**Walking toy kitten that answers to claps**

**Who and why**
- For children from three years, indoors on smooth, dry floors.
- Our customer is a toy brand that supplies large retail chains. The chains review their range every year and drop toys that come back broken, so rough play counts as much as looks.

**What it does**
- One clap: it walks forward. Two: it walks back. Three: it dances.
- It hears a clap from 2 m in a quiet room, plays sounds and lights its eyes.
- Forward pace: at least 2 m a minute.
- A small child turns it on and off with 6 N or less. No switch shows.

**Limits**
- At most 115 mm long, 85 mm wide and 140 mm high.
- At most 150 g with cells.
- 200,000 a year.

**Power**
- 3 V from AAA cells (IEC 60086-2, at most 10.5 × 44.5 mm each).
- About 0.9 W while walking with sound, and 2 hours' play on a set.
- The cell cover opens only with a tool and keeps its fastener, as toy safety rules ask. A cell put in backwards makes no contact.

**Rough play**
- A child will hold a leg while it walks. Nothing may break, and the drive must not burn out.
- A 20 N pull on an ear or the tail leaves it in place.
- It survives falls from 850 mm, with the cells still shut in.

**Making it**
- The maker is a toy factory that moulds plastics and assembles by hand.
- Its moulds open in one straight line. Only small tools may have a side slide.
- The line has screwdrivers, soldering irons and small hand presses.

The designer's answer:

## What the claps and the child ask of the drive

I plan for 125 g: head 40, torso 20, motor and gearbox 18, legs 24, cells 23. That is 1.23 N on the floor.

The front legs do the walking. Each is a lever. The crank pin, on a 1.3 mm throw, sits 5.1 mm above the hip, and the floor is 42 mm below it. With friction of 0.5 under the full weight, the crank needs 0.5 × 1.23 × 42/5.1 × 1.3 = 6.6 mN·m. Lifting adds 1.23 × 1.3 = 1.6. I plan for 9.

The harder case is a held leg. Something must give way above 9 mN·m, but before the motor stalls.

## Fitting cells, motor and legs into a small body

| Choice | Taken | Weighed | Why it loses |
|---|---|---|---|
| Cells | side by side in the belly | end to end | adds a cell's length: 144 mm against 115 |
| | | in the head | 23 g moved 27 mm forward shifts the mass centre 5 mm toward the heavy head |
| Motor | flat can, 12 × 10 mm | size 130, about 20 × 15 mm | its case would top out at 18 mm above the seam, where the back's inside is at 16.2 |
| First reduction | worm, motor lengthwise | spur gears, motor crosswise | motor and shaft are 28 mm long, with 12.8 mm between the links |
| Legs | one motor, one crank shaft | a motor for each side | the sides fall out of step, and nobody asks for steering |
| Front legs | swing and lift | swing only | the paw pushes back as far as it pushes forward |
| Switch | behind the forehead | always listening for a clap | drains the cells on the shelf |

The motor therefore lies on top of the cell bay, with the links on either side.

## Four legs from one crank shaft

The two cranks stand half a turn apart. Each front leg's carrier rides on a crank pin, and its hip stub slides in an upright slot of the torso. The paw swings 16.5° forward and 13° back, and lifts 2.6 mm on its return. A second eccentric, opposite the pin, pulls a steel link to a 6.3 mm lever on the hind leg. That leg swings about 24° on a fixed 2 mm axle. Diagonal legs move together. The hind paws need no lift, because they trail on 8 mm wheels.

The reduction is 22 × 31/9 = 75.8. The controller pulses the motor at 2.2 V, so the crank turns at 9,000 × 2.2/3/75.8 = 87 rpm.

## A clutch between the walk and the stall

The worm wheel runs loose on its shaft. A spring presses it with 1.65 N onto six ridges of the pinion.

| At the crank | mN·m |
|---|---|
| Walk | 9 |
| Clutch slips, greased (estimate, to be tested) | 21 to 28 |
| Motor stalls: 2 × 2.2/3 × 75.8 × 0.35 efficiency | 39 |

Without any friction the 45° ridges would still hold 1.65 × 2.15 × 31/9 = 12 mN·m, above the 9 planned for the walk. At 28 mN·m the pinion's teeth see 28/6.2 = 4.5 N. With a form factor of 0.3, that is 4.5/(1.7 × 0.4 × 0.3) = 22 MPa, half of the 45 MPa or so at which moist PA6 yields. The walk takes 7 MPa.

## A head that is its own switch

The head hangs on two 4 mm pins of a bracket on the neck and tips back 10°. A rib in the face then presses a latching switch on the board. A spring 24.6 mm above the pins returns the head. At full tilt it gives about 3.5 N, or 86 N·mm. Pushed 28 mm above the pins, that is 3.1 N, plus the switch's own force.

## Cells that stay in

The bay is 22 mm wide and 48 mm long. A ledge over each plus contact is there to let only a cell's nub reach the metal. The door hooks in front and has one M2 screw at the rear, in a brass insert. The screw's 2 mm thread is turned through a 1.7 mm hole, and then only its 1.4 mm waist lies there, so it stays with the door. A 1 mm rib between the cells is there to keep the door from bowing off its hook in a fall.

## What each family is made of

| Pieces | Material | Process | What it asks of the shape |
|---|---|---|---|
| Head and torso shells, door, leg halves, collar, bracket, nose, tongue, speaker clamps | ABS | injection moulding | shells split on flat seams; draft; screws in straight wells |
| Ears, tail | TPE | injection moulding | held by their own flanges and tabs |
| Gearbox halves, worm, crank gear, cranks, carriers, wheels | acetal | injection moulding | open along their axes; the worm parts through its axis, with a slide for the bore |
| Worm wheel, pinion | PA6 | injection moulding | each meshes with acetal, not its own kind |
| Eyes | smoked PC | injection moulding | 1.2 mm crown and flange |
| Crank and idler shafts | steel C10C, nickelled | cold heading | steps and collars upset from wire, knurled seats |
| Links | steel DC01, nickelled | stamping | flat, 1.2 mm |
| Contacts | brass C260, nickelled | stamping | one tab, folded after fitting |
| Cell, clutch and head springs | spring steel | coiling | plated where soldered |
| Board | FR4 | etched, parts placed | upright in two slots |

At 200,000 a year a mould for every plastic piece is justified. Bought in are the N30 motor and its capacitor, speaker, microphone, switch, LEDs, plugs and sockets, pins, insert and screws. One 2 × 8 mm tapping screw serves everywhere except the door.

## Wires past moving links

The supply pair climbs a channel on the gearbox's front. The motor pair runs along its top behind a fence, clear of the links. Both pass up the hollow neck to the board. These two pairs and the speaker's end in keyed plugs of three sizes, so none can be swapped.

## Building and opening it

1. Load the left gearbox half with motor, idler and crank shaft. Close and screw it, then add links, cranks and carriers.
2. Clip the contacts into the lower torso and set the gearbox on the bay.
3. Draw the tail through the upper torso and screw the torso shut. The gearbox then holds the tail's flange up.
4. Fit the legs, collar, bracket and board, and plug in the supply and the motor.
5. Fit the speaker and ears to the rear head shell, and the eyes, tongue and nose to the face. Plug in the speaker, and close both over the bracket with three screws.
6. Insert the cells and fit the door.

The head and torso open again with a screwdriver. The leg halves are cemented over the hip screw, so a broken leg is replaced whole, with its carrier, once the torso is open.

## Check against the brief

- **Size:** met as drawn: about 100 mm long of 115, 72 wide of 85 over the ears, and 128 high of 140 with the head tipped back in mid-stride. With the hips further apart it is about 112 long, to be confirmed once drawn.
- **Mass:** met by estimate, 125 g of 150.
- **Claps, sounds, eyes:** microphone, speaker and LEDs are drawn. The controller, amplifier and motor bridge must still be laid out on the board. Hearing at 2 m is to be tested, as sound enters mainly round the neck.
- **Forward pace:** to be tested. I expect 30 mm a turn, about 2.6 m a minute; the bare skids may slip.
- **Walking back:** the weak spot. The head puts the mass centre ahead of the middle, so the returning paw keeps some load. I expect about 13 mm a turn, less than half the forward step, with a sway from side to side. To be tested; if it fails, weight must move back from the head.
- **Switching at 6 N:** to be tested, since the switch adds to the 3.1 N. No switch shows.
- **3 V:** met, with two cells in series. The bay takes the largest: 10.8 mm troughs for 10.5, and 3.3 mm left for the spring beyond 44.5.
- **0.9 W and 2 hours:** to be tested. 0.3 A × 3 V = 0.9 W, and 2 hours take 0.6 Ah.
- **Cover and its screw:** met: it takes a screwdriver, and the 2 mm thread can't fall through the 1.7 mm hole.
- **Reversed cell:** not met yet, and to be tested once the door is changed. The ledge stands 0.5 mm proud of the contact, but a thin cell that lies low on the door may slip under it. Ribs on the door must hold even the thinnest cell up where the ledge catches it; their height has to be worked out, as a 10.5 mm cell must still fit.
- **Held leg:** to be tested, as slip depends on the grease. The motor's heat during slip must be worked out, and the load on carriers and links near the stroke's ends, where the clutch limits it least.
- **20 N on ears and tail:** to be tested. The tail's flange overlaps its hole by only 0.45 mm at the back, so it must reach further or the plug and its hole be slimmer.
- **Falls from 850 mm:** to be tested.
- **Volume and moulds:** 200,000 a year isn't shown yet; mould cavities and hand time must be worked out. Straight moulds are met for the rigid pieces; the worm's small mould has a slide. The ears' feet are hollowed round the skull, so whether they strip off a straight mould is to be tested. Gluing legs, nose and board needs a station that the line lacks, to be agreed with the factory.
- **Fingers:** the paws of one side close to about 4 mm and can nip a fingertip. The clutch limits the push to about 3 N in mid-stroke, but it is higher near the stroke's ends, where the paws close. The hips must therefore stand 12 mm further apart, which keeps the long stride and, less about 2 mm for the joints' 0.05 mm of play, magnified by the legs, leaves 4 + 12 − 2 = 14 mm where toy safety rules ask for 12. The cat grows to about 112 mm and gains a few grams.

I haven't yet drawn the wider hip spacing or the door's ribs in the model that follows. Both hold up its release: one guards fingers, the other keeps a reversed cell off the contacts.

design.py (build123d, millimetres) builds the pieces and their assembly, and ends with product, the parts list, where each made piece names the folder of its shop programs. Part 1 of 3:

FILE: design.py
"""Clap-controlled walking toy cat. Body frame: x forward, y to its left, z up, origin on the torso's seam between the hips."""

import math
from functools import cache

from build123d import *


# Mouldings and screws
DRAFT, SKIN_DRAFT = 0.7, 2
WALL, RIB = 1.6, 1.2
SEAM_GAP = 0.15
LIP_H, LIP_FROM, LIP_PLAY = 0.8, 0.83, 0.07  # lip and rebate along the seams
SCREW_D, SCREW_L, SCREW_TIP, SCREW_HEAD = 2, 8, 1.6, (3.8, 1.66)  # one tapping screw throughout, but for the door's
PILOT_D, PILOT_L, PILOT_DEEP, SCREW_HOLE, BOSS_D, LUG_T = 1.65, 7.3, 11, 2.3, 4.2, 1.8
WELL_D, WELL_BOSS, WELL_FLOOR = 4.2, 6.4, 1.3
PLAY, SHAFT_PLAY, PRESS, LIGHT_PRESS, LEAD_IN = 0.2, 0.1, 0.06, 0.03, 0.3  # clearances and interference on a diameter

# Head, in its own frame: x across, y up, z forward, the seam on z = 0
HEAD_AT, HEAD_LEAN = (24.5, 0, 45), 15  # the seam stays flat through the ears' scoops, not along their roots
# Rounded masses: centre, then radii across, up, down, ahead and behind
SKULL = (0, 1.3, 0), (27.4, 25.9, 30, 28.3, 26.7)
JOWL = (0, -6.5, 0), (29.7, 14.7, 16.5, 21.5, 15.7)
CHEEK = (9.5, -9, 10), (13, 11, 11, 14, 14)
JAW = (0, -16, 10), (11, 9, 9.4, 13, 12)
TUFTS = [((22.6, -4.3, 0), (10, 4.4, 4.4, 7.5, 6)), ((20.8, -8.7, 0), (10, 4.4, 4.4, 8, 6.3)), ((16.9, -13.8, 0), (10, 5.5, 5.5, 8, 6.3))]
# Tapered masses: root and its radius, tip and its radius, and how much wider than high they are
MUZZLE = (0, -3.9, 18), 9.2, (0, -4.6, 29.9), 4.6, 1.3
UPPER_LIP = (5, -6.7, 20), 5.5, (2.8, -7.1, 28.2), 4, 1.15
CHIN = (0, -13.4, 15), 7.8, (0, -14.6, 22.4), 5, 1.18
THROAT, THROAT_RISE = -24.9, 11  # the underside, clear of the collar when the head tips back
EYE_AT, EYE_D, EYE_CROWN = (15.6, 4.4, 17.8), 19, 2.2
EYE_TILT, EYE_ROLL = 41.5, 18
SOCKET_R = 9, 18  # the socket is flat to the first radius and fades out by the second
EYE_WALL, EYE_FLANGE, EYE_SUNK, EYE_LUG, EYE_SEAT = 1.2, 1.1, 1.9, 13.1, -8.4
NOSE_Y, NOSE, NOSE_SEAT = -3.2, (3.3, 1.6, 2.7, 3.5), 32.4  # radii across, up, down and ahead
NOSE_PEG_D, NOSE_PEG_L = 2.2, 3
MOUTH_W, MOUTH_TOP, MOUTH_LOW, MOUTH_CORNER, MOUTH_BOW = 14, -11.6, -16.3, 0.6, 0.3
TONGUE_FRONT, TONGUE_R, TONGUE_SCOOP = 27, 8.4, (5, 3.5, 5.6)
TONGUE_SEAT, TONGUE_SCREW = 19.2, (0, -7.6)
HEAD_SCREWS = [(0, 21.3), (21.2, -12.7), (-21.2, -12.7)]
GRILLE_D, GRILLE_R = 1.7, 5.7
NECK_HOLE = 12.5, 12.8, 13.5  # half width, ahead, behind
NOD = 10  # the head tips back so far
FORK_X, FORK_T, FORK_H = 13.1, 1.3, {1: 5.6, -1: 4.2}  # in the face (1) and the rear shell (-1)
STOP_X, STOP_HIGH, STOP_FROM = 10.4, {1: 4, -1: 2}, {1: 8.5, -1: -7}  # shelves on the forks end the nod on the bracket: so far over the pivot and off the seam
PUSHER_Y, PUSHER_GAP = (1, 19.6), 0.2  # rib in the face that works the switch and seats the head's spring
HEAD_SPRING_AT, HEAD_SPRING_L, HEAD_SPRING_FREE, HEAD_SPRING_COILS, SPIGOT = (0, 24.6), 15, 22.2, 10, (4.4, 2.2, 2.5)  # 55 N mm about the pivot, so 4 N on the forehead to switch
SPRING_D, SPRING_WIRE = 5.6, 0.45  # the head's spring
SPEAKER_SEAT, SPEAKER_RING_H, CLAMP_X, CLAMP_SEAT, CLAMP_W, CLAMP_FOOT = -20.3, 2.2, 17.2, -11, 5, (12.3, 13.7)

# Ear: a scoop round a centre on the skull. Rim rows: x, y, z of the rim's middle, and its thickness
EAR_CENTRE, EAR_FLOOR, EAR_SWEEP = (17, 15), -10, 67
EAR_RIM = [(6.2, 19.5, 5, 4.2), (7.8, 24.5, 3, 4.2), (11.4, 30.6, 0.9, 3.6), (17.8, 37.1, -0.1, 3.2), (23.2, 40.3, 0, 3), (26.8, 39.6, 0, 3), (30.7, 35, -0.5, 3),
           (33.6, 28, -1.2, 3.2), (34.3, 20, -1.6, 3.4), (32.7, 12.6, -1.2, 3.9), (29.6, 7.2, 0.6, 4.6), (26.2, 4.8, 3.2, 4.8), (22, 4.2, 5, 4.8)]
EAR_WAY = 50  # the way in which an ear goes into its notches, from upright
EAR_TABS = (-12.5, -15.3), (10.9, 14.5)  # the inner and the outer edge of each tab, across that way
EAR_TAB_Z, EAR_TAB_TAPER, EAR_TAB_SPAN = (-3.15, 2.8), (1.25, 0.7), (17.5, 28)  # behind and before the seam
EAR_HEAD_FROM, EAR_HEAD_Z, EAR_HEAD_OVER, EAR_BAND = 16.6, (1, 4.6), 2.2, (3.6, 6.4)  # the tabs' heads, and the band between them, so far inside the skin
EAR_RELIEF = 1, 7  # the lower tab's head keeps so far off the board's wing, up to that height

# Torso: stations of x, half width, height over and depth under the seam
TORSO = [(-19, 18.9, 19.6, 13.4), (-1, 16.5, 17.8, 13.7), (16, 19.4, 21.8, 14.4)]
RUMP_L, CHEST_L, FLANK, FLANK_DRAFT = 18, 16.5, 18, 1.5
PLAN_FULL, BACK_FULL, BELLY_FULL = 2.45, 2.5, 2.8  # 2 is an ellipse, more is fuller
SHOULDER = (19.6, 9, 5), (11, 12.8, 12.8, 12.7, 30)  # a rounded mass, flat on the flank behind each front thigh
COLLAR_AT, COLLAR_H, COLLAR_FOOT, COLLAR_TOP, COLLAR_T = (18.4, 0, 16.4), 4.1, (13.4, 14.9), (11.7, 13.1), 1
NECK_X, NECK, NECK_TOP = 19.5, (9.9, 11.4), 30
NECK_SCREWS, NECK_DOWEL, DOWEL_D = [(19, 5.5), (19, -5.5)], (24.5, 0), 2
WIRE_SLOT = (12, 19), (-3.2, 3.2)  # passes the plugs
TAIL_AT, TAIL_LEAN = (-29.8, 0, 19.9), 22
TAIL_SOCKET = [(-26.6, 10, 0, 15.6), (-28.6, 16.6, 13, 11.4), (*TAIL_AT[::2], TAIL_LEAN, 9.2)]  # x, z, lean, diameter
TAIL_SPINE = (0, 0), (-7.4, 11.5), (-8.1, 25.3)  # x and z of its root, the corner of its curve, and its tip
TAIL = [(0, 7.5), (0.18, 7.85), (0.38, 7.9), (0.58, 7.4), (0.76, 6.1), (0.89, 4.2), (0.96, 2.5), (0.99, 1.3), (1, 0.5)]  # share of the spine, diameter
TAIL_PLUG, TAIL_FLANGE_AT, TAIL_FLANGE_D, TAIL_FLANGE_Z = (3.25, 3.6), (-28.3, 0), 10.4, (8.8, 11.4)
DOOR_TOP, DOOR_FRONT, DOOR_SCREW = -7.3, 24.6, (-32.2, 0)
DOOR_THREAD, DOOR_WAIST, DOOR_HOLE, DOOR_WAY = 3, 1.4, 1.7, 2.5  # the captive screw's thread is turned through the door's hole; only its waist runs free there
INSERT_D, INSERT_L, INSERT_TOP, INSERT_BOSS = 3, 3, -1, 5.3  # threaded insert M2 x 3
DOOR_T, DOOR_LEAN, DOOR_TAB_W, DOOR_TAB_T, DOOR_TAB_Z, DOOR_TAB_L, LEDGE = 1.3, 3, 4, 1.8, -10.2, 1.8, 1.3
DOOR_RIB_T, DOOR_RIB_BACK, DOOR_RIB_ROUND = 1, -23, 0.4  # a rib between the cells braces the hook and keeps the door from bowing
CELL_Y, CELL_Z, CELL_D, CELL_L, CELL_NUB, BAY_R = 5.6, -6.1, 10.3, 44.3, (3.7, 1.2), 5.4  # two cells IEC LR03 (AAA), 10.5 x 44.5 at most
BAY_FRONT, BAY_WALL, BAY_END_Z, BAY_SIDE_Z, BAY_RIDGE, PLUS_GUARD = 21.8, 1, -9.7, -8.4, -4.2, 0.5
CONTACT_T, CONTACT_W, CONTACT_R, CONTACT_TAB_W, CONTACT_TOP, CONTACT_FOLD, CONTACT_SLOT, CONTACT_CORNER = 0.3, 6.4, 0.3, 3, -3, 1.2, 0.7, 0.8
CELL_SPRING_D, CELL_WIRE, SPRING_L, SPRING_FREE, SPRING_COILS = 4, 0.4, 3.3, 6.5, 4  # the coil bears within a cell's flat minus contact, 4.3 across at least by IEC 60086-2
BAY_BACK = BAY_FRONT - CELL_L - SPRING_L - 2 * CONTACT_T
BAY_TOP = CELL_Z + BAY_R + BAY_WALL
TORSO_SCREWS = [(5, 10.3, 1.9), (5, -10.3, 1.9), (-29.9, 8, 0), (-29.9, -8, 0)]  # x, y and where the bosses meet
CRADLE_X, CRADLE_H = (-9, 11), 2.8  # ribs under the gearbox
HOLD_X, HOLD_Y = (-13, 8), 5.7  # ribs that hold the gearbox down, and fence the motor's wires off the links
GUIDE_Y, GUIDE_FROM, GUIDE_Z, GUIDE_RIB, GUIDE_GAP, FLARE = 16, 13.2, (-3.2, 2), 2.4, 0.25, (0.8, 1.5)  # a front carrier's flat guide and its stops, and the mouths of the hips' slots

# Leg, in its own frame: hip at the origin, y up, z outward, the seam on z = 0
HIP_X, LEG_Y, REAR_HIP_Z = 19.6, 22.2, 3
LEG_WALL, LEG_GAP = 1.3, 0.12
THIGH_Y, THIGH, THIGH_OUT, THIGH_IN, THIGH_EGG = -3.5, (8.4, 11.4), 6.9, 3.8, 0.1
WAIST_Y, WAIST = -13.7, (5, 5, 4)
ANKLE_Y, ANKLE = -22, (7.4, 10, 7.2)
PAW_RIM, PAW = -34.6, (11.5, 15.9, 11)
SOLE_Y, SOLE = -29.5, (11.6, 10, 9.7)
SKID_Y, SKID_R, SKID_W, SKID_ROUND = -28, 12.5, 2.2, 0.85
PAW_SCREW = 0, -30.7
LEG_RIB_X, LEG_RIB_Y = 3.3, (-21, 0.4)  # two ribs from the hip to the ankle, which thicken the waist's sides
PAW_SEAT, LEG_PEGS, LEG_PEG_D, LEG_PEG_L, LEG_BOSS_D = -3, [(0, 5.6), (LEG_RIB_X, -6), (-LEG_RIB_X, -6), (0, -19.5)], 1.8, 2.2, 3.6
WHEEL_Y, WHEEL_D, WHEEL_W, WHEEL_PIN = -37, 8, 2.4, (1.5, 6)
WHEEL_GAP = 0.4  # to the paw screw's boss, toward which the cat's weight lifts the wheel

# Drive: worm, worm wheel, slip clutch, pinion, crank gear; teeth, the clutch's ridges, shafts, eyes and the shoulders' guides are greased. Across the gearbox, sizes count from its middle
MODULE, WHEEL_TEETH, PINION_TEETH, GEAR_TEETH, SHIFT, BACKLASH = 0.4, 22, 9, 31, 0.4, 0.08
WORM_D, WORM_L, WORM_FLOOR, WORM_WHEEL_W, GEAR_FROM, GEAR_TO, HUB_D, AXLE_HUB_D = 4.4, 6.6, 0.8, 2.6, 2.9, 4.6, 5.4, 4.6
IDLER_D, IDLER_BODY, IDLER_COLLAR, CLUTCH_R, CLUTCH_TEETH, CLUTCH_DEPTH, CLUTCH_GAP, CLUTCH_T = 1.4, 2, (3.6, 0.7), (1.5, 3), 6, 0.4, 0.1, 1
CLUTCH_SPRING_D, CLUTCH_WIRE, CLUTCH_FREE, CLUTCH_COILS = 3.2, 0.25, 6, 3  # 1.65 N, and 1.85 over a ridge: greased, the clutch slips at 21 to 28 mN m on the crank
MOTOR_D, MOTOR_FLATS, MOTOR_L, MOTOR_SHAFT, MOTOR_BOSS, MOTOR_TAB = 12, 10, 20, (1.5, 8), (4, 0.8), (4, 2.6)  # size N30
MOTOR_X, MOTOR_Z = 7.5, 6.7
CRANK_Z, THROW, CRANK_PIN_D, CRANK_D = 8.5, 1.3, 6.8, 11.4
CAM_THROW, CAM_D, LEVER, LEVER_PIN_D, LEVER_T, REAR_SET = 1.3, 7.6, 6.3, 4, 3.6, 3.5
CARRIER_L, FRONT_KEY_Y = 5.1, 1.6  # crank pin to the hip stub, which slides in the shoulder's slot, and the stub's height on the leg
SLOT_X = HIP_X + 0.15  # the slot stands ahead of the crank, so that no scatter sets the front paws back under the head's weight
SHAFT_D, SHAFT_L, SHAFT_FLAT, GEAR_SEAT_D, SHAFT_COLLAR, REAR_AXLE = 3, 27, 0.9, 3.4, (4.6, 1), (2, 24)  # the flats lie so far off the axis
CASE_HALF, CASE_WALL, CASE_BACK, CASE_SEAT, CASE_SCREWS, KEEL = 6.2, 1.2, -22.6, 3, [(21.9, 17.1), (-24.4, 3.7)], 1.2
DRUM_HALF, GEAR_ROOM, FIN_BACK, CHANNEL = 3.2, 0.26, -31.5, (1.8, 5, 1.4)  # the worm wheel's drum, the fin under the tail, and the supply leads' channel: wide, long, deep
LINK_FROM, LINK_T, LINK_W, EYE_RIM, PEG_FROM, LEVER_TO = 6.4, 1.2, 3.2, 1.5, 4.7, 13
CRANK_FACE, CARRIER_WALL, CARRIER_FLOOR, CARRIER_PLAY, RING_D, RING_TO, FRONT_RING_D = 8.8, 1.15, 1.4, (0.05, 0.1), 8.4, 15.75, 9.4  # end play toward the crank and the guide
STUB_D, KEY_D, KEY_W, KEY_L, KEY_PLAY = 6, 4, 2, 2.4, 0.04
CRANK_PHASE = 8
RATIO = WHEEL_TEETH * GEAR_TEETH / PINION_TEETH
IDLER_Z = MOTOR_Z + (WORM_D + MODULE * WHEEL_TEETH) / 2
# The spur gears stand closer by what their shafts part under load
IDLER_X = HIP_X - math.sqrt((MODULE * (PINION_TEETH + GEAR_TEETH) / 2 - SHAFT_PLAY / 2) ** 2 - (IDLER_Z - CRANK_Z) ** 2)
WORM_X = MOTOR_X + MOTOR_SHAFT[1] + WORM_FLOOR - WORM_L
DRUM_D = MODULE * (WHEEL_TEETH + 2) + 2 * (GEAR_ROOM + CASE_WALL)
GEAR_CASE_D = MODULE * (GEAR_TEETH + 2 - 2 * SHIFT) + 2 * (GEAR_ROOM + CASE_WALL)
CASE_FOOT, CASE_TOP = (MOTOR_Z + way * (MOTOR_FLATS / 2 + CASE_WALL + SHAFT_PLAY) for way in (-1, 1))
LINK_L = math.hypot(2 * HIP_X - LEVER * math.sin(math.radians(REAR_SET)), REAR_HIP_Z + LEVER - CRANK_Z)
LEVER_FROM = LINK_FROM + LINK_T + PLAY
IDLER_END = CASE_HALF - CASE_WALL - PLAY
CLUTCH_SPRING_L = IDLER_END - IDLER_COLLAR[1] - WORM_WHEEL_W / 2
STUB_TO = LEG_Y - THIGH_IN
CARRIER_FROM, CARRIER_TO = CRANK_FACE + CARRIER_PLAY[0], GUIDE_Y - CARRIER_PLAY[1]
CARRIER_EYE_D = CRANK_PIN_D + SHAFT_PLAY + 2 * CARRIER_WALL
GEAR_SHOULDER = PLAY + SHAFT_COLLAR[1] - CASE_SEAT

# Neck bracket and board
BRACKET_T, BRACKET_X, BRACKET_NOTCH, BRACKET_HALF, POST_H, POST_W, GUSSET = 1.5, (10.5, 33), 15.4, 12.8, 9, 2.6, 5
NOD_X, NOD_PIN_D, NOD_PIN_SPAN, BEAM_X, BEAM_H = 20.9, 4, (11.8, 15.8), 22.2, 4
BOARD_X, BOARD_W, BOARD_H, BOARD_T, BOARD_WING, BOARD_CORNER = 27, 23, 30, 1, (18.4, 9.6, 21), 1  # its wings reach so far, between those heights
SWITCH_AT, LED_AT, MIC_AT = (0, 15.8), (15.4, 13.1), (0, 4.6)  # each LED straight behind the middle of its eye
# Keyed two-pole sockets on the board's back, no two alike: place, pitch, pins' side offset, hole, length, width and height, and the height with the plug
SOCKETS = {
    "Supply": ((8, 24.2), 2, 0.55, 0.75, (5.9, 4.5, 6), 8),  # JST PH
    "Motor": ((-8, 25.6), 1.5, 0.45, 0.73, (4.5, 3.5, 4.5), 6),  # JST ZH
    "Speaker": ((7.4, 12.6), 1.25, 0.45, 0.5, (4.25, 3.2, 4.2), 5.4),  # Molex PicoBlade
}
SOCKET_WALL, SOCKET_FLOOR, SOCKET_KEY, SOCKET_TAIL, WIRE_D = 0.45, 1.2, 1.2, 2.8, 0.8
SWITCH_W, SWITCH_H, SWITCH_OUT, SWITCH_STEM, SWITCH_TRAVEL, SWITCH_ROWS = 7, 7.2, 12, 3, 2.5, 5  # it latches and lets go 0.5 before the end of its travel
LEAD_PITCH, LEAD_HOLE, MIC_D, MIC_H = 2.54, 0.9, 6, 2.7
SPEAKER_D, SPEAKER_H, SPEAKER_RIM, SPEAKER_GASKET, SPEAKER_SHEET = 28, 5, 2, 0.6, 0.5
SPEAKER_TRAY, SPEAKER_FLOOR, SPEAKER_CUP, SPEAKER_PAD = 2.6, 22, 13.5, (1.4, 8.9)

HEAD = Plane(HEAD_AT, x_dir=(0, 1, 0), z_dir=Vector(1, 0, 0).rotate(Axis.Y, HEAD_LEAN))
COLLAR = Plane(COLLAR_AT, x_dir=HEAD.z_dir, z_dir=HEAD.y_dir)
TAIL_WAY = Vector(0, 0, 1).rotate(Axis.Y, -TAIL_LEAN)
NOD_AT = Vector(NOD_X, 0, NECK_TOP + BRACKET_T)
EYE_PLANE = Plane.XY.rotated((0, EYE_TILT, 0))
EYE_WAY = tuple(EYE_PLANE.z_dir.rotate(Axis.Z, EYE_ROLL))
EYES = [Location(EYE_AT, EYE_ROLL), Location((-EYE_AT[0], *EYE_AT[1:]), 180 - EYE_ROLL)]
BOARD = Plane((BOARD_X, 0, NECK_TOP + BRACKET_T), x_dir=(0, 1, 0), z_dir=(1, 0, 0))
LOW, HIGH = (Align.CENTER, Align.CENTER, Align.MIN), (Align.CENTER, Align.CENTER, Align.MAX)
CUT, FAR = Mode.SUBTRACT, 50


def sin(degrees):
    return math.sin(math.radians(degrees))


def cos(degrees):
    return math.cos(math.radians(degrees))


def tan(degrees):
    return math.tan(math.radians(degrees))


def span(middle, width):
    return middle - width / 2, middle + width / 2


# Features along z, for use inside a part


def pin(at, d, start, end, mode=Mode.ADD):
    """A plain round pin or hole."""
    with Locations((*at, min(start, end))):
        Cylinder(d / 2, abs(end - start), align=LOW, mode=mode)


def cone(at, start_d, end_d, start, end, mode=Mode.ADD):
    low, high = (start_d, end_d) if start < end else (end_d, start_d)
    with Locations((*at, min(start, end))):
        Cone(low / 2, high / 2, abs(end - start), align=LOW, mode=mode)


def post(at, d, tip, root, mode=Mode.ADD):
    """A round boss or well of diameter d at its tip, which widens by the draft toward its root."""
    cone(at, d, d + 2 * abs(root - tip) * tan(DRAFT), tip, root, mode)


def bore(at, d, mouth, floor, mode=CUT):
    """A hole with a lead-in at its mouth."""
    pin(at, d, mouth, floor, mode)
    cone(at, d + 2 * LEAD_IN, d, mouth, mouth + math.copysign(LEAD_IN, floor - mouth), mode)


def pilot(at, mouth, floor, mode=CUT):
    """A drafted hole for a tapping screw, with its lead-in."""
    way = math.copysign(1, floor - mouth)
    with BuildSketch(Plane(at, x_dir=(1, 0, 0), z_dir=(0, -1, 0)), mode=Mode.PRIVATE) as half:
        Polygon((0, mouth), (PILOT_D / 2 + LEAD_IN, mouth), (PILOT_D / 2, mouth + way * LEAD_IN), (PILOT_D / 2 - abs(floor - mouth) * tan(DRAFT), floor), (0, floor), align=None)
    revolve(half.sketch, Axis(at, (0, 0, 1)), mode=mode)


def well(at, seat, mouth):
    """The well for a screw's head, and the hole through its floor, whose far side lies at seat."""
    post(at, WELL_D, seat + math.copysign(WELL_FLOOR, mouth - seat), mouth, CUT)
    pin(at, SCREW_HOLE, seat, mouth, CUT)


def block(xs, ys, zs, mode=Mode.ADD):
    with Locations((min(xs), min(ys), min(zs))):
        Box(*(abs(b - a) for a, b in (xs, ys, zs)), align=Align.MIN, mode=mode)


def rib(xs, ys, tip, root, mode=Mode.ADD):
    """A rib or pocket that spans xs and ys at its tip, and widens by the draft toward its root."""
    grow = 2 * abs(root - tip) * tan(DRAFT)
    with BuildSketch(Plane((sum(xs) / 2, sum(ys) / 2, root), x_dir=(1, 0, 0), z_dir=(0, 0, tip - root)), mode=Mode.PRIVATE) as foot:
        Rectangle(abs(xs[1] - xs[0]) + grow, abs(ys[1] - ys[0]) + grow)
    extrude(foot.sketch, abs(root - tip), taper=DRAFT, mode=mode)


def oval_tube(plane, foot, top, height, mode=Mode.ADD):
    """A solid between two ellipses, given by their radii."""
    ends = [Face(Wire([Edge.make_ellipse(*radii, plane.offset(z))])) for radii, z in ((foot, 0), (top, height))]
    loft(ends, ruled=True, mode=mode)


# Sculpted skins. A form gives the distance of a point from its surface; dome() lays one smooth face over it.


def blend(a, b, width):
    """The union of two forms, filleted over that width."""
    near = max(width - abs(a - b), 0) / width
    return min(a, b) - near**3 * width / 6


def oval(p, centre, radii):
    x, y, z = p[0] - centre[0], p[1] - centre[1], p[2] - centre[2]
    a, b, c = radii[0], radii[1 if y > 0 else 2], radii[3 if z > 0 else 4]
    size = math.hypot(x / a, y / b, z / c)
    return size * (size - 1) / math.hypot(x / a / a, y / b / b, z / c / c)


def taper(p, root, root_r, tip, tip_r, wide):
    p = (root[0] + (p[0] - root[0]) / wide, p[1], p[2])
    length, far = math.dist(root, tip), math.dist(p, root)
    along = sum((q - a) * (b - a) for q, a, b in zip(p, root, tip)) / length
    aside, slope = math.sqrt(max(far**2 - along**2, 0)), (root_r - tip_r) / length
    foot = min(max(along - aside * slope / math.sqrt(1 - slope**2), 0), length)
    return math.hypot(aside, along - foot) - root_r + slope * foot


def full(a, b, c, plan, height):
    """1 on the skin of a unit body that is so full in its plan (a, b) and its height (c)."""
    return ((abs(a) ** plan + abs(b) ** plan) ** (height / plan) + abs(c) ** height) ** (1 / height)


def distance(size, x, y, z):
    here = size(x, y, z)
    return (here - 1) * 0.01 / math.hypot(size(x + 0.01, y, z) - here, size(x, y + 0.01, z) - here, size(x, y, z + 0.01) - here)


def ease(t):
    t = min(max(t, 0), 1)
    return t * t * (3 - 2 * t)


def head_form(x, y, z):
    p, twin = (abs(x), y, z), (-abs(x), y, z)
    d = blend(oval(p, *SKULL), oval(p, *JOWL), 6)
    d += (blend(blend(d, blend(oval(p, *CHEEK), oval(twin, *CHEEK), 6), 6), oval(p, *JAW), 5) - d) * ease(z / 16)
    offset = [a - b for a, b in zip(p, EYE_AT)]
    over = sum(a * b for a, b in zip(offset, EYE_WAY))
    aside = math.sqrt(max(math.hypot(*offset) ** 2 - over**2, 0))
    d += (over - d) * ease((SOCKET_R[1] - aside) / (SOCKET_R[1] - SOCKET_R[0])) * ease(z / 6)
    d = blend(d, blend(blend(oval(p, *TUFTS[0]), oval(p, *TUFTS[1]), 2.5), oval(p, *TUFTS[2]), 2.5), 4)
    if z > 6:
        d = blend(d, blend(taper(p, *MUZZLE), blend(taper(p, *UPPER_LIP), taper(twin, *UPPER_LIP), 0.6), 2), 3.2)
        d = blend(d, taper(p, *CHIN), 3.5)
    return -blend(-d, y - THROAT - (math.hypot(z, 3) - z - 3) / 2 * tan(THROAT_RISE) * ease(-z / 3), 1.8)


def nose_form(x, y, z):
    return distance(lambda x, y, z: full(x / NOSE[0] / (1 + 0.3 * math.tanh(y / 2)), y / NOSE[1 if y > 0 else 2], z / NOSE[3], 2, 3), x, y, z)


def torso_size(x, y, z):
    a, b = TORSO[:2] if x < TORSO[1][0] else TORSO[1:]
    half, up, down = (p + (q - p) * ease((x - a[0]) / (b[0] - a[0])) for p, q in zip(a[1:], b[1:]))
    end = max((TORSO[0][0] - x) / RUMP_L, (x - TORSO[2][0]) / CHEST_L, 0)
    return full(end, y / half, z / (up if z > 0 else down), PLAN_FULL, BACK_FULL if z > 0 else BELLY_FULL)


def torso_form(x, y, z):
    d = distance(torso_size, x, y, z)
    if z > 0 and x > 0:
        # The shoulder stays within the seam's outline, so that the mould draws
        upright = min(distance(torso_size, x, y, 0) + z * tan(FLANK_DRAFT), d)
        d += (-blend(-blend(d, oval((x, abs(y), z), *SHOULDER), 2.5), -upright, 1.5) - d) * ease((d - upright) / 0.8)
    return -blend(-d, FLANK - abs(y) - abs(z) * tan(FLANK_DRAFT), 1.8)


def thigh_form(x, y, z):
    return distance(lambda x, y, z: full(x / THIGH[0] / (1 - THIGH_EGG * math.tanh(y / THIGH[1])), y / THIGH[1], z / (THIGH_OUT if z > 0 else THIGH_IN), 2.25, 2.2 if z > 0 else 5), x, y, z)


def waist_form(x, y, z):
    return distance(lambda x, y, z: full(x / WAIST[0], z / WAIST[2], y / WAIST[1], 2.2, 2.5), x, y, z)


def ankle_form(x, y, z):
    return distance(lambda x, y, z: full(x / ANKLE[0], z / ANKLE[2], y / ANKLE[1], 2.35, 2), x, y, z)


def paw_form(x, y, z):
    """A bell about the paw's screw, cut off at its rim."""
    y += PAW_SCREW[1] - PAW_RIM
    return -blend(-distance(lambda x, y, z: full(x / PAW[0], z / PAW[2], y / PAW[1], 2.55, 2), x, y, z), y - (math.hypot(z, 1) - 1) * tan(SKIN_DRAFT), 1.6)


def sole_form(x, y, z):
    return distance(lambda x, y, z: full(x / SOLE[0], z / SOLE[2], y / SOLE[1], 2, 2.1), x, y, z)


def crossing(depth):
    """The distance at which depth changes its sign."""
    near, far = 0.5, FAR
    for step in range(10):
        a, b = (depth(near), depth(far)) if step > 7 else (-1, 1)
        middle = near + (far - near) * a / (a - b)
        near, far = (middle, far) if depth(middle) < 0 else (near, middle)
    return middle


def reach(form, way, side, wall):
    """Where a ray from the origin meets the skin, or the face that lies a wall below it, drafted toward that side."""
    rise = side * way[2]
    r = crossing(lambda r: form(way[0] * r, way[1] * r, side * max(rise, 0) * r) + rise * r * tan(SKIN_DRAFT) * 3 / (3 + abs(rise * r)) + wall)
    return tuple(v * r for v in way)


def ceiling(form, at, wall=WALL):
    """The height of a shell's inside over a place on its seam."""
    return crossing(lambda z: form(*at, z) + wall)


def curve(points, **how):
    return Edge.make_spline([Vector(p) for p in points], parameters=list(range(len(points) + bool(how.get("periodic")))), **how)


@cache
def dome_face(form, side, wall, stretch, cells):
    steps = [1.2 * (0.7 * t + 0.3 * t**3) for t in (2 * k / cells - 1 for k in range(cells + 1))]
    ways = [[(2 * a, 2 * b, side * (1 - a * a - b * b)) for a in steps] for b in steps]
    rows = [[reach(form, [v * s / math.hypot(*way) for v, s in zip(way, stretch)], side, wall) for way in row] for row in ways]
    return Shell.make_loft([Wire([curve(row)]) for row in rows]).face()


@cache
def dome(form, side, wall=0, base=0, stretch=(1, 1, 1), cells=24):
    """The half of a form on that side of z = 0, less a wall, standing on the plane z = side * base."""
    space = Solid.make_box(4 * FAR, 4 * FAR, FAR, Plane((-2 * FAR, -2 * FAR, base if side > 0 else -FAR - base)))
    halves = space.split(dome_face(form, side, wall, stretch, cells), keep=Keep.ALL)
    return min(halves, key=lambda half: half.bounding_box(optimal=False).diagonal)


def head_dome(side, wall=0, base=0):
    return dome(head_form, side, wall, base, cells=72 if side > 0 else 56)


def torso_dome(side, wall=0, base=0):
    return dome(torso_form, side, wall, base, (1.8, 1, 1), 60)


def seam_line(form, wall, z=0):
    """The outline on the seam, a wall inside the skin, as a face at height z."""
    return Face(Wire([curve([(*reach(form, (cos(a), sin(a), 0), 0, wall)[:2], z) for a in range(1, 360, 2)], periodic=True)]))


def lip(form):
    """The lip on the rim of the shell below the seam, before that is hollowed."""
    extrude(seam_line(form, LIP_FROM, -SEAM_GAP), LIP_H + SEAM_GAP, (0, 0, 1))


def rebate(form):
    """The step that takes the lip, in the shell above the seam."""
    band = Face(seam_line(form, LIP_FROM - LIP_PLAY).outer_wire(), [seam_line(form, WALL + 0.3).outer_wire()])
    extrude(band, LIP_H + SEAM_GAP, (0, 0, 1), mode=CUT)


# Head

PIVOT = HEAD.to_local_coords(NOD_AT)
FORKS = [(FORK_X, FORK_X + FORK_T), (-FORK_X, -FORK_X - FORK_T)]
EYE_SCREWS = [(eye * Pos(0, way * EYE_LUG, EYE_SEAT)).position for eye in EYES for way in (-1, 1)]
CLAMPS = [(CLAMP_X, 0), (-CLAMP_X, 0)]


def neck_hole(side):
    """The half of the opening round the neck that lies on that side of the seam."""
    with BuildPart(mode=Mode.PRIVATE) as hole:
        with BuildSketch(Plane.XZ.offset(-THROAT - 6)):
            Ellipse(NECK_HOLE[0], NECK_HOLE[1 if side > 0 else 2])
        extrude(amount=12)
    return hole.part


def forks(side):
    """Cut from a shell's room: the ribs that hold the pivot, and on each a shelf that lands on the bracket."""
    for hand, xs in zip((1, -1), FORKS):
        rib(xs, (THROAT, PIVOT.Y + FORK_H[side]), 0, side * NOSE_SEAT, CUT)
        rib((hand * STOP_X, hand * (FORK_X + FORK_T / 2)), span(PIVOT.Y + STOP_HIGH[side] + WALL / 2, WALL), STOP_FROM[side], side * NOSE_SEAT, CUT)


def pusher():
    """A rib that ends just before the switch's stem, and higher up in a cross that seats the spring and enters it."""
    board = Plane(HEAD.location.inverse() * BOARD.offset(BOARD_T).location)
    seat = board.from_local_coords((*HEAD_SPRING_AT, HEAD_SPRING_L))
    with BuildPart(mode=Mode.PRIVATE) as ahead:
        block(span(0, FAR), (0, HEAD_SPRING_AT[1] - SPRING_D / 2 - RIB), (SWITCH_OUT + PUSHER_GAP, FAR))
        block(span(0, FAR), (0, FAR), (HEAD_SPRING_L, FAR))
        cone(HEAD_SPRING_AT, *SPIGOT[:2], HEAD_SPRING_L, HEAD_SPRING_L - SPIGOT[2])
    with BuildPart(mode=Mode.PRIVATE) as ribs:
        rib(span(0, FORK_T), PUSHER_Y, SWITCH_OUT - SPIGOT[2], NOSE_SEAT)
        rib(span(0, SPRING_D + RIB), span(seat.Y, RIB), SWITCH_OUT - SPIGOT[2], NOSE_SEAT)
        add(board * ahead.part, mode=Mode.INTERSECT)
    return ribs.part


def pivot_seat():
    with Locations(PIVOT):
        Cylinder((NOD_PIN_D + PLAY) / 2, 2 * NOD_PIN_SPAN[1], rotation=(0, 90, 0), mode=CUT)


def eye_outline(grow, z):
    """The eye as seen along the head, as a face at height z."""
    return Face(Wire([Edge.make_ellipse(EYE_D / 2 * cos(EYE_TILT) + grow, EYE_D / 2 + grow, Plane.XY.offset(z))]))


def mouth_outline(shrink, z):
    with BuildSketch(Plane.XY.offset(z), mode=Mode.PRIVATE) as mouth:
        with BuildLine():
            top = Spline([(k * (MOUTH_W / 2 - shrink) / 6, MOUTH_TOP - shrink + rise * MOUTH_BOW) for k, rise in ((-6, 0), (-3, -1), (-1.5, -0.3), (0, 1), (1.5, -0.3), (3, -1), (6, 0))])
            ThreePointArc(top @ 0, (0, MOUTH_LOW + shrink), top @ 1)
        make_face()
        fillet(mouth.vertices(), MOUTH_CORNER - shrink)
    return mouth.sketch


def ear_tab(edges, grow):
    """A tab of the left ear, narrower behind and before the seam, so that the ear's root hides it."""
    hand, back, front = math.copysign(1, edges[1]), EAR_TAB_Z[0] - grow, EAR_TAB_Z[1] + grow
    inner, outer = edges[0] - hand * grow, edges[1] + hand * grow
    section = [(inner, LIP_H + PLAY), (inner + hand * EAR_TAB_TAPER[1], front), (outer, front), (outer, -SEAM_GAP), (outer - hand * EAR_TAB_TAPER[0], back), (inner, back)]
    face = Face(Wire.make_polygon([(x, EAR_TAB_SPAN[0], z) for x, z in section]))
    return Solid.extrude(face, (0, EAR_TAB_SPAN[1] - EAR_TAB_SPAN[0], 0)).rotate(Axis.Z, -EAR_WAY)


def ear_notches():
    """Where the tabs of both ears pass through the rims of the shells."""
    with BuildPart(mode=Mode.PRIVATE) as notches:
        add([ear_tab(edges, PLAY / 2) for edges in EAR_TABS])
        mirror(about=Plane.YZ)
    return notches.part


def make_face_shell():
    screws = [(*at, 0) for at in HEAD_SCREWS] + [tuple(at) for at in EYE_SCREWS] + [(*TONGUE_SCREW, TONGUE_SEAT)]
    with BuildPart() as room:
        add(head_dome(1, WALL, -1))
        block(span(0, FAR), span(0, FAR), (NOSE_SEAT - WALL, FAR), CUT)
        for x, y, z in screws:
            post((x, y), BOSS_D, z, NOSE_SEAT, CUT)
        forks(1)
        add(pusher(), mode=CUT)
    with BuildPart() as shell:
        add(head_dome(1))
        add(room.part, mode=CUT)
        rebate(head_form)
        add([neck_hole(1), *ear_notches().solids()], mode=CUT)
        for eye in EYES:
            extrude(eye * eye_outline(0, -EYE_D / 2), EYE_D, (0, 0, 1), mode=CUT)
        extrude(mouth_outline(0, TONGUE_SEAT), NOSE_SEAT - TONGUE_SEAT, (0, 0, 1), mode=CUT)
        extrude(Pos(0, NOSE_Y) * seam_line(nose_form, -0.05, NOSE_SEAT), NOSE[3], (0, 0, 1), mode=CUT)
        pin((0, NOSE_Y), NOSE_PEG_D + SHAFT_PLAY, NOSE_SEAT - WALL, NOSE_SEAT, CUT)
        for x, y, z in screws:
            pilot((x, y), z, max(z + PILOT_L, min(ceiling(head_form, (x, y)) - 1.5, z + PILOT_DEEP)))
        pivot_seat()
    return shell.part


def make_rear_head_shell():
    with BuildPart() as room:
        add(head_dome(-1, WALL, -2 * LIP_H))
        for at in HEAD_SCREWS:
            post(at, WELL_BOSS, 0, -NOSE_SEAT, CUT)
        for at in CLAMPS:
            post(at, BOSS_D, CLAMP_SEAT, -NOSE_SEAT, CUT)
        forks(-1)
        with BuildPart(mode=Mode.PRIVATE) as ring:
            post((0, 0), SPEAKER_D + PLAY + 2 * RIB, SPEAKER_SEAT + SPEAKER_RING_H, -NOSE_SEAT)
            bore((0, 0), SPEAKER_D + PLAY, SPEAKER_SEAT + SPEAKER_RING_H, SPEAKER_SEAT)
            pin((0, 0), SPEAKER_D - 2 * WALL, SPEAKER_SEAT, -NOSE_SEAT, CUT)
        add(ring.part, mode=CUT)
    with BuildPart() as shell:
        add(head_dome(-1, 0, SEAM_GAP))
        lip(head_form)
        add(room.part, mode=CUT)
        for at in HEAD_SCREWS:
            well(at, 0, -NOSE_SEAT)
        for at in CLAMPS:
            pilot(at, CLAMP_SEAT, CLAMP_SEAT - PILOT_L)
        add([neck_hole(-1), *ear_notches().solids()], mode=CUT)
        pivot_seat()
        pin((0, 0), GRILLE_D, SPEAKER_SEAT, -NOSE_SEAT, CUT)
        with PolarLocations(GRILLE_R, 8):
            pin((0, 0), GRILLE_D, SPEAKER_SEAT, -NOSE_SEAT, CUT)
    return shell.part


def ear_section(x, y, z, thick):
    """From the floor of the scoop out to its round lip, and back."""
    way = Vector(x - EAR_CENTRE[0], y - EAR_CENTRE[1], 0)
    wide, deep = way.length / sin(EAR_SWEEP), (z - EAR_FLOOR) / (1 - cos(EAR_SWEEP))

    def point(turn, lip):
        out = Vector(wide * cos(turn), deep * sin(turn)).normalized()
        spot = Vector(wide * sin(turn), EAR_FLOOR + deep * (1 - cos(turn))) + out.rotate(Axis.Z, lip) * (thick + (EAR_RIM[4][3] - thick) * (1 - turn / EAR_SWEEP)) / 2
        return Vector(*EAR_CENTRE, spot.Y) + way.normalized() * spot.X

    turns = [EAR_SWEEP * k / 20 for k in (1.2, 4, 7, 10, 13, 15.5, 17.5, 19)]
    points = [point(a, 90) for a in turns] + [point(EAR_SWEEP, a) for a in range(90, -91, -30)] + [point(a, -90) for a in turns[::-1]]
    steps = [0, 3, 6, 9, 12, 14.5, 16.5, 18, 19.2, 20, 20.8, 21.6, 22.4, 23.2, 24, 25.2, 26.7, 28.7, 31.2, 34.2, 37.2, 40.2, 43.2]
    return Wire([Edge.make_spline(points, parameters=steps), Edge.make_line(points[-1], points[0])])


def ear_rows():
    """The rim's rows, with one between each two."""
    rows = [EAR_RIM[0], *EAR_RIM, EAR_RIM[-1]]
    between = [[(9 * (b + c) - a - d) / 16 for a, b, c, d in zip(*rows[k:k + 4])] for k in range(len(EAR_RIM) - 1)]
    return [row for pair in zip(EAR_RIM, between) for row in pair] + EAR_RIM[-1:]


def scalp_form(x, y, z):
    """The head, with z toward the left ear."""
    return head_form(z * sin(EAR_WAY) + y * cos(EAR_WAY), z * cos(EAR_WAY) - y * sin(EAR_WAY), x)


@cache
def make_left_ear():
    with BuildPart() as ear:
        add(Solid.make_loft([ear_section(*row) for row in ear_rows()]))
        add(Plane((0, 0, 0), x_dir=(0, 0, 1), z_dir=(sin(EAR_WAY), cos(EAR_WAY), 0)) * dome(scalp_form, 1, -0.12, cells=56), mode=CUT)
        # Two tabs pass the seam. Their heads lie behind the face's wall, and a band joins them to a closed loop round it
        with BuildPart(mode=Mode.PRIVATE) as tabs:
            add([ear_tab(edges, 0) for edges in EAR_TABS])
            extrude(seam_line(head_form, -0.6, -FAR / 2), FAR, (0, 0, 1), mode=Mode.INTERSECT)
        with BuildPart(mode=Mode.PRIVATE) as loop:
            with Locations(Rot(0, 0, -EAR_WAY)):
                block([sum(edges) / 2 for edges in EAR_TABS], (EAR_HEAD_FROM, FAR), EAR_HEAD_Z)
            extrude(Face(seam_line(head_form, EAR_BAND[0]).outer_wire(), [seam_line(head_form, EAR_BAND[1]).outer_wire()]), FAR, (0, 0, 1), mode=Mode.INTERSECT)
            with Locations(Rot(0, 0, -EAR_WAY)):
                for edges in EAR_TABS:
                    block((min(edges) - EAR_HEAD_OVER, max(edges) + EAR_HEAD_OVER), (EAR_HEAD_FROM, EAR_TAB_SPAN[1]), EAR_HEAD_Z)
            add(head_dome(1, WALL + PLAY), mode=Mode.INTERSECT)
            block((0, BOARD_WING[0] + EAR_RELIEF[0]), (0, EAR_RELIEF[1]), EAR_HEAD_Z, CUT)
        add([*tabs.solids(), loop.part])
    return ear.part


def make_right_ear():
    with BuildPart() as ear:
        add(mirror(make_left_ear(), Plane.YZ, mode=Mode.PRIVATE))
    return ear.part


def eye_ball(shrink):
    """The eye's crown, and all that lies under it."""
    radius = (EYE_D**2 / 4 + EYE_CROWN**2) / (2 * EYE_CROWN)
    return Solid.make_sphere(radius - shrink, Plane(EYE_PLANE.z_dir * (EYE_CROWN - radius), x_dir=-EYE_PLANE.z_dir, z_dir=(0, 1, 0)))


def make_eye():
    flange = EYE_PLANE.offset(-EYE_SUNK - EYE_WALL)
    with BuildPart() as eye:
        extrude(eye_outline(EYE_FLANGE, -EYE_D), 2 * EYE_D, (0, 0, 1))
        split(bisect_by=EYE_PLANE.offset(-EYE_SUNK), keep=Keep.BOTTOM)
        with BuildPart(mode=Mode.PRIVATE) as crown:
            extrude(eye_outline(-PLAY / 2, -EYE_D), 2 * EYE_D, (0, 0, 1))
            add(eye_ball(0), mode=Mode.INTERSECT)
        add(crown.part)
        split(bisect_by=flange)
        with BuildPart(mode=Mode.PRIVATE) as hollow:
            extrude(eye_outline(-EYE_WALL, -EYE_D), 2 * EYE_D, (0, 0, 1))
            add(eye_ball(EYE_WALL), mode=Mode.INTERSECT)
        add(hollow.part, mode=CUT)
        # A lug for a screw above and below
        with BuildPart(mode=Mode.PRIVATE) as lugs:
            inner, outer, low = EYE_D / 2 + EYE_FLANGE - EYE_WALL, EYE_D / 2 + EYE_FLANGE + 0.1, EYE_SEAT - LUG_T
            with BuildSketch(Plane.YZ):
                Polygon((inner, 0), (inner + 0.15, low), (EYE_LUG, low), (EYE_LUG, EYE_SEAT), (outer + 0.1, EYE_SEAT), (outer, 0), align=None)
            extrude(amount=BOSS_D / 2, both=True)
            split(bisect_by=EYE_PLANE.offset(-EYE_SUNK), keep=Keep.BOTTOM)
            pin((0, EYE_LUG), BOSS_D, low, EYE_SEAT)
            pin((0, EYE_LUG), SCREW_HOLE, low, EYE_SEAT, CUT)
            mirror(about=Plane.XZ)
        add(lugs.part)
    return eye.part


def make_nose():
    with BuildPart() as nose:
        add(dome(nose_form, 1))
        pin((0, 0), NOSE_PEG_D, LEAD_IN - NOSE_PEG_L, 0)
        cone((0, 0), NOSE_PEG_D - 2 * LEAD_IN, NOSE_PEG_D, -NOSE_PEG_L, LEAD_IN - NOSE_PEG_L)
    return nose.part


def make_tongue():
    """In the head's x and y, with its seat on z = 0."""
    length = TONGUE_FRONT - TONGUE_SEAT
    with BuildPart() as tongue:
        loft([mouth_outline(PLAY / 2, -LUG_T), mouth_outline(PLAY / 2 + length * tan(DRAFT), length)], ruled=True)
        with Locations((0, MOUTH_TOP, length - TONGUE_R - 0.05)):
            Cylinder(TONGUE_R, FAR, rotation=(90, 0, 0), mode=Mode.INTERSECT)
        with BuildPart(mode=Mode.PRIVATE) as scoop:
            Sphere(1, rotation=(0, 90, 90))
            scale(by=TONGUE_SCOOP)
        add(Pos(0, MOUTH_TOP + 0.2, length + 0.3) * scoop.part, mode=CUT)
        block(span(0, BOSS_D), (MOUTH_TOP - 1, TONGUE_SCREW[1]), (-LUG_T, 0))
        pin(TONGUE_SCREW, BOSS_D, -LUG_T, 0)
        pin(TONGUE_SCREW, SCREW_HOLE, -LUG_T, 0, CUT)
    return tongue.part


def make_speaker_clamp():
    """About its screw; the foot reaches down to the speaker's rim."""
    foot = [x - CLAMP_X for x in CLAMP_FOOT]
    with BuildPart() as clamp:
        block((foot[0] - 0.1, 0), span(0, CLAMP_W), (0, WELL_FLOOR))
        pin((0, 0), CLAMP_W, 0, WELL_FLOOR)
        rib(foot, span(0, CLAMP_W - 1), SPEAKER_SEAT + SPEAKER_GASKET + SPEAKER_SHEET - CLAMP_SEAT, 0)
        pin((0, 0), SCREW_HOLE, 0, WELL_FLOOR, CUT)
    return clamp.part


# Torso

CELL_YS = CELL_Y, -CELL_Y


def disc(at, way, d):
    return Face(Wire([Edge.make_circle(d / 2, Plane(at, x_dir=(0, 1, 0), z_dir=way))]))


def shrunk(radii, by):
    return [r - by for r in radii]


def neck(wall=0):
    """The neck's tube, a wall inside its skin."""
    height = NECK_TOP - wall - CRANK_Z
    with BuildPart(mode=Mode.PRIVATE) as tube:
        oval_tube(Plane((NECK_X, 0, CRANK_Z)), shrunk(NECK, wall - height * tan(DRAFT)), shrunk(NECK, wall), height)
    return tube.part


def collar_seat(wall=0):
    """The room that the collar takes on the shoulders."""
    seat = COLLAR.offset(-0.05 - wall)
    with BuildPart(mode=Mode.PRIVATE) as ring:
        oval_tube(seat, shrunk(COLLAR_FOOT, -3), shrunk(COLLAR_FOOT, -4), COLLAR_H)
        oval_tube(seat, shrunk(COLLAR_FOOT, COLLAR_T + PLAY / 2 + wall / 2), shrunk(COLLAR_TOP, COLLAR_T + PLAY / 2 + wall / 2), COLLAR_H, CUT)
    return ring.part


def hip_openings(rim=0):
    """Slots that guide the front legs' stubs, and clearance holes for the rear ones; all are flared toward the seam, and stay so wide up to that rim."""
    front = SLOT_X, STUB_D + SHAFT_PLAY, CRANK_Z - CARRIER_L + THROW + PLAY, CRANK_Z - CARRIER_L - THROW
    with BuildPart(mode=Mode.PRIVATE) as openings:
        with BuildSketch(Plane.XZ.offset(GUIDE_FROM)):
            for x, width, top, low in (front, (-HIP_X, STUB_D + 4 * PLAY, REAR_HIP_Z, REAR_HIP_Z - 1)):
                mouth = [(width / 2 + FLARE[0], -SEAM_GAP), (width / 2 + FLARE[0], rim), (width / 2, FLARE[1]), (width / 2, top)]
                with Locations((x, 0)):
                    Polygon(*mouth, *[(-a, b) for a, b in mouth[::-1]], align=None)
                with Locations((x, top)):
                    Circle(width / 2)
                with Locations((x, low - 2 * PLAY)):
                    Circle(width / 2 - PLAY / 4)
        extrude(amount=LEG_Y - GUIDE_FROM)
        mirror(about=Plane.XZ)
    return openings.part


def carrier_room():
    """What the eye of the right front carrier sweeps, open downward. Its flat end guides the carrier; its sides stop a leg that is forced."""
    reach, lean = CARRIER_EYE_D / 2 + THROW + GUIDE_GAP, 0.5
    flat = reach - CARRIER_WALL
    plane = Plane((HIP_X, -GUIDE_Y - flat * tan(lean), CRANK_Z), x_dir=(1, 0, 0), z_dir=(0, -cos(lean), sin(lean)))

    def outline(r, depth):
        with BuildSketch(plane.offset(-depth), mode=Mode.PRIVATE) as arch:
            with BuildLine():
                Polyline((-r, 0), (-r - 2 * CRANK_Z * tan(DRAFT), -2 * CRANK_Z), (r + 2 * CRANK_Z * tan(DRAFT), -2 * CRANK_Z), (r, 0))
                ThreePointArc((r, 0), (0, r), (-r, 0))
            make_face()
        return arch.sketch

    with BuildPart(mode=Mode.PRIVATE) as room:
        loft([outline(flat, 0), outline(reach, CARRIER_WALL), outline(reach, GUIDE_Y - CRANK_FACE)], ruled=True)
    return room.part


def tail_hole(mode):
    height = NECK_TOP - TAIL_FLANGE_Z[1]
    oval_tube(Plane((*TAIL_AT[:2], TAIL_FLANGE_Z[1])), TAIL_PLUG, shrunk(TAIL_PLUG, -height * tan(DRAFT)), height, mode)

def make_upper_torso():
    guide = span(HIP_X, CARRIER_EYE_D + 2 * (THROW + GUIDE_GAP + GUIDE_RIB))
    with BuildPart() as room:
        add(torso_dome(1, WALL, -1))
        add(collar_seat(RIB), mode=CUT)
        add(neck(WALL))
        with Locations((IDLER_X, 0, IDLER_Z)):
            Cylinder(DRUM_D / 2 + 2 * PLAY, 2 * (DRUM_HALF + 2 * PLAY), rotation=(90, 0, 0))
        for hand in (1, -1):
            rib(guide, (hand * GUIDE_FROM, hand * LEG_Y), GUIDE_Z[1], NECK_TOP, CUT)
            rib(HOLD_X, span(hand * HOLD_Y, RIB), CASE_TOP, NECK_TOP, CUT)
        add([carrier_room(), carrier_room().mirror(Plane.XZ)])
        for x, y, z in TORSO_SCREWS:
            post((x, y), BOSS_D, z, NECK_TOP, CUT)
        for at in NECK_SCREWS:
            post(at, BOSS_D, NECK_TOP - PILOT_L, NECK_TOP, CUT)
        post(TAIL_FLANGE_AT, TAIL_FLANGE_D + 2 * PLAY, TAIL_FLANGE_Z[1], NECK_TOP, CUT)
        post(TAIL_FLANGE_AT, TAIL_FLANGE_D + PLAY, TAIL_FLANGE_Z[1], TAIL_FLANGE_Z[0])
    with BuildPart() as shell:
        add(torso_dome(1))
        add(collar_seat(), mode=CUT)
        add(neck())
        fillet(shell.faces().filter_by(Plane.XY).sort_by(Axis.Z)[-1].edges(), 0.5)
        loft([disc((x, 0, z), Vector(0, 0, 1).rotate(Axis.Y, -lean), d) for x, z, lean, d in TAIL_SOCKET])
        add(room.part, mode=CUT)
        rebate(torso_form)
        add(hip_openings(), mode=CUT)
        tail_hole(CUT)
        for x, y, z in TORSO_SCREWS:
            pilot((x, y), z, min(ceiling(torso_form, (x, y)) - 1.5, z + PILOT_DEEP))
        for at in NECK_SCREWS:
            pilot(at, NECK_TOP, NECK_TOP - PILOT_L)
        bore(NECK_DOWEL, DOWEL_D + SHAFT_PLAY, NECK_TOP, NECK_TOP - WALL)
        block(*WIRE_SLOT, (NECK_TOP - WALL, NECK_TOP), CUT)
    return shell.part


def cell_bay(wall=0):
    """The room of the two cells, open below, and a wall more."""
    with BuildPart(mode=Mode.PRIVATE) as bay:
        with BuildSketch(Plane.YZ):
            with Locations(*[(y, CELL_Z) for y in CELL_YS]):
                Circle(BAY_R + wall)
            with Locations((0, CELL_Z)):
                Rectangle(2 * (CELL_Y + BAY_R + wall), CELL_Z - BAY_END_Z, align=(Align.CENTER, Align.MAX))
                Rectangle(2 * CELL_Y, BAY_RIDGE - CELL_Z + 2 * wall, align=(Align.CENTER, Align.MIN))
        extrude(amount=FAR, both=True)
        rib((BAY_BACK - wall, BAY_FRONT + wall), span(0, FAR), BAY_TOP + 1, BAY_END_Z + wall - BAY_WALL, Mode.INTERSECT)
    return bay.part


def door_room(wall=0):
    """What the door takes from the belly, and a wall more."""
    with BuildPart(mode=Mode.PRIVATE) as room:
        rib((-FAR, DOOR_FRONT + wall), span(0, FAR), DOOR_TOP + wall, -NECK_TOP)
    return room.part


BAY_LEAN = (BAY_TOP + 1 - CELL_Z) * tan(DRAFT)  # the bay's ends have drawn apart by so much at the cells' axes
CELL_SPRING_L = SPRING_L + 2 * BAY_LEAN
CLIPS = [(BAY_FRONT + BAY_LEAN, y, 1) for y in CELL_YS] + [(BAY_BACK - BAY_LEAN, 0, -1)]  # x, y, and the way to the wall
CLIP_SPAN, FOLD_Z = BAY_WALL + 0.1, DOOR_TOP + LEDGE - CELL_Z
CONTACT_HIGH, BRIDGE_HIGH = CONTACT_TOP - CELL_Z, BAY_RIDGE - CELL_Z - 2 * PLAY
TAB_END = FOLD_Z - CONTACT_R + math.pi / 2 * (CONTACT_R + CONTACT_T / 2) + CONTACT_FOLD  # before it is folded


def make_lower_torso():
    with BuildPart() as room:
        add(torso_dome(-1, WALL, -2 * LIP_H))
        add(door_room(LEDGE), mode=CUT)
        # The front carriers' guides go on below the seam
        for hand in (1, -1):
            block(span(SLOT_X, FRONT_RING_D), (hand * (GUIDE_Y - PLAY), hand * LEG_Y), (DOOR_TOP, 2 * LIP_H), CUT)
        rib(span(SLOT_X, FRONT_RING_D + 2 * GUIDE_GAP), span(0, 2 * GUIDE_Y), GUIDE_Z[0], 2 * LIP_H)
    with BuildPart() as inside:
        add(cell_bay(BAY_WALL))
        # Only the end walls go on down, as tongues over which the contacts clip
        for way in (1, -1):
            block(span(0, 2 * FAR), (way * (CELL_Y + CONTACT_W / 2), way * FAR), (BAY_END_Z, BAY_SIDE_Z), CUT)
        block((0, FAR), span(0, 2 * CELL_Y - CONTACT_W), (BAY_END_Z, DOOR_TOP), CUT)
        for x, y, z in TORSO_SCREWS:
            post((x, y), WELL_BOSS, z, DOOR_TOP + LEDGE / 2)
        post(DOOR_SCREW, INSERT_BOSS, INSERT_TOP, DOOR_TOP + LEDGE / 2)
        for x in CRADLE_X:
            rib(span(x, RIB), span(0, 2 * (CASE_HALF + WALL)), CASE_FOOT + CRADLE_H, CELL_Z + 2)
            rib(span(x, RIB + 1), span(0, 2 * CASE_HALF + PLAY), CASE_FOOT, CASE_FOOT + CRADLE_H, CUT)
    with BuildPart() as shell:
        add(torso_dome(-1, 0, SEAM_GAP))
        lip(torso_form)
        add([door_room(), room.part], mode=CUT)
        add(hip_openings(LIP_H + PLAY), mode=CUT)
        add(inside.part)
        add(cell_bay(), mode=CUT)
        for x, y, way in CLIPS:
            block((x + way * CLIP_SPAN, x + way * (CLIP_SPAN + CONTACT_SLOT)), span(y, CONTACT_TAB_W + 2 * PLAY), (DOOR_TOP, DOOR_TOP + LEDGE), CUT)
        # A ledge over each plus contact lets only a cell's nub reach it
        for (x, _, way), y in zip(CLIPS[::2], CELL_YS):
            block((x - way * (CONTACT_T + PLUS_GUARD), x + way * BAY_WALL / 2), span(y, CONTACT_TAB_W), (CONTACT_TOP + PLAY, BAY_TOP - BAY_WALL / 2))
        for x, y, z in TORSO_SCREWS:
            well((x, y), z, BAY_END_Z)
        bore(DOOR_SCREW, DOOR_WAY, DOOR_TOP, INSERT_TOP)
        bore(DOOR_SCREW, INSERT_D - LIGHT_PRESS, INSERT_TOP, INSERT_TOP - INSERT_L)
        block((DOOR_FRONT, DOOR_FRONT + LEDGE + 0.3), span(0, DOOR_TAB_W + 2 * PLAY), (DOOR_TAB_Z, DOOR_TOP + LEDGE), CUT)
    return shell.part


def door_blank():
    """The door's open end leans, so that the halves of its mould can shut on each other there."""
    with BuildPart(mode=Mode.PRIVATE) as blank:
        with BuildSketch(Plane((DOOR_FRONT - PLAY, 0, DOOR_TOP - SEAM_GAP))):
            Rectangle(2 * FAR, FAR, align=(Align.MAX, Align.CENTER))
        extrude(amount=-NECK_TOP / 2, taper=DOOR_LEAN)
    return blank.part


def make_battery_door():
    front, tab = DOOR_FRONT - 2 * SEAM_GAP, (DOOR_TAB_Z + 0.05, DOOR_TAB_Z + DOOR_TAB_T)
    with BuildPart() as room:
        add(torso_dome(-1, DOOR_T))
        post(DOOR_SCREW, WELL_BOSS, DOOR_TOP, -NECK_TOP, CUT)
        block((front - RIB, front + 1), span(0, DOOR_TAB_W), (-NECK_TOP, tab[1]), CUT)
        rib((DOOR_RIB_BACK, front), span(0, DOOR_RIB_T), tab[1], -NECK_TOP / 2, CUT)
    with BuildPart() as door:
        add(torso_dome(-1, 0, SEAM_GAP))
        add(door_blank(), mode=Mode.INTERSECT)
        add(room.part, mode=CUT)
        along_rib = door.edges().filter_by_position(Axis.Y, -DOOR_RIB_T, DOOR_RIB_T).filter_by(lambda edge: edge.length > CELL_L)
        fillet(along_rib.sort_by(Axis.Z)[:2], DOOR_RIB_ROUND)
        block((front - RIB / 2, DOOR_FRONT + DOOR_TAB_L), span(0, DOOR_TAB_W), tab)
        pin(DOOR_SCREW, BOSS_D, DOOR_TOP - WELL_FLOOR, DOOR_TOP)
        post(DOOR_SCREW, WELL_D, DOOR_TOP - WELL_FLOOR, -NECK_TOP, CUT)
        pin(DOOR_SCREW, DOOR_HOLE, DOOR_TOP - WELL_FLOOR, DOOR_TOP, CUT)
    return door.part


def make_collar():
    with BuildPart() as collar:
        oval_tube(Plane.XY, COLLAR_FOOT, COLLAR_TOP, COLLAR_H)
        fillet(collar.faces().sort_by(Axis.Z)[-1].edges(), 0.4)
        oval_tube(Plane.XY, shrunk(COLLAR_FOOT, COLLAR_T), shrunk(COLLAR_TOP, COLLAR_T), COLLAR_H, CUT)
    return collar.part


def make_tail():
    """About the middle of its root. It is drawn through its socket from inside; its flange then lies between the socket and the gearbox's fin."""
    spine = Edge.make_bezier(*[(x, 0, z) for x, z in TAIL_SPINE])
    profile = Edge.make_spline([(share * spine.length, d / 2) for share, d in TAIL])
    rows = [(p.X / spine.length, 2 * p.Y) for p in profile.positions([sin(90 * k / 24) for k in range(25)])]
    with BuildPart() as tail:
        loft([disc(spine @ share, spine % share + (TAIL_WAY - spine % 0) * ease(1 - 3 * share), d) for share, d in rows])
        low, high = (z - TAIL_AT[2] for z in TAIL_FLANGE_Z)
        with BuildPart(mode=Mode.PRIVATE) as plug:
            oval_tube(Plane.XY.offset(high), TAIL_PLUG, TAIL_PLUG, -2 * high)
            split(bisect_by=Plane((0, 0, 0), z_dir=TAIL_WAY), keep=Keep.BOTTOM)
        add(plug.part)
        pin((TAIL_FLANGE_AT[0] - TAIL_AT[0], 0), TAIL_FLANGE_D, low, high)
    return tail.part
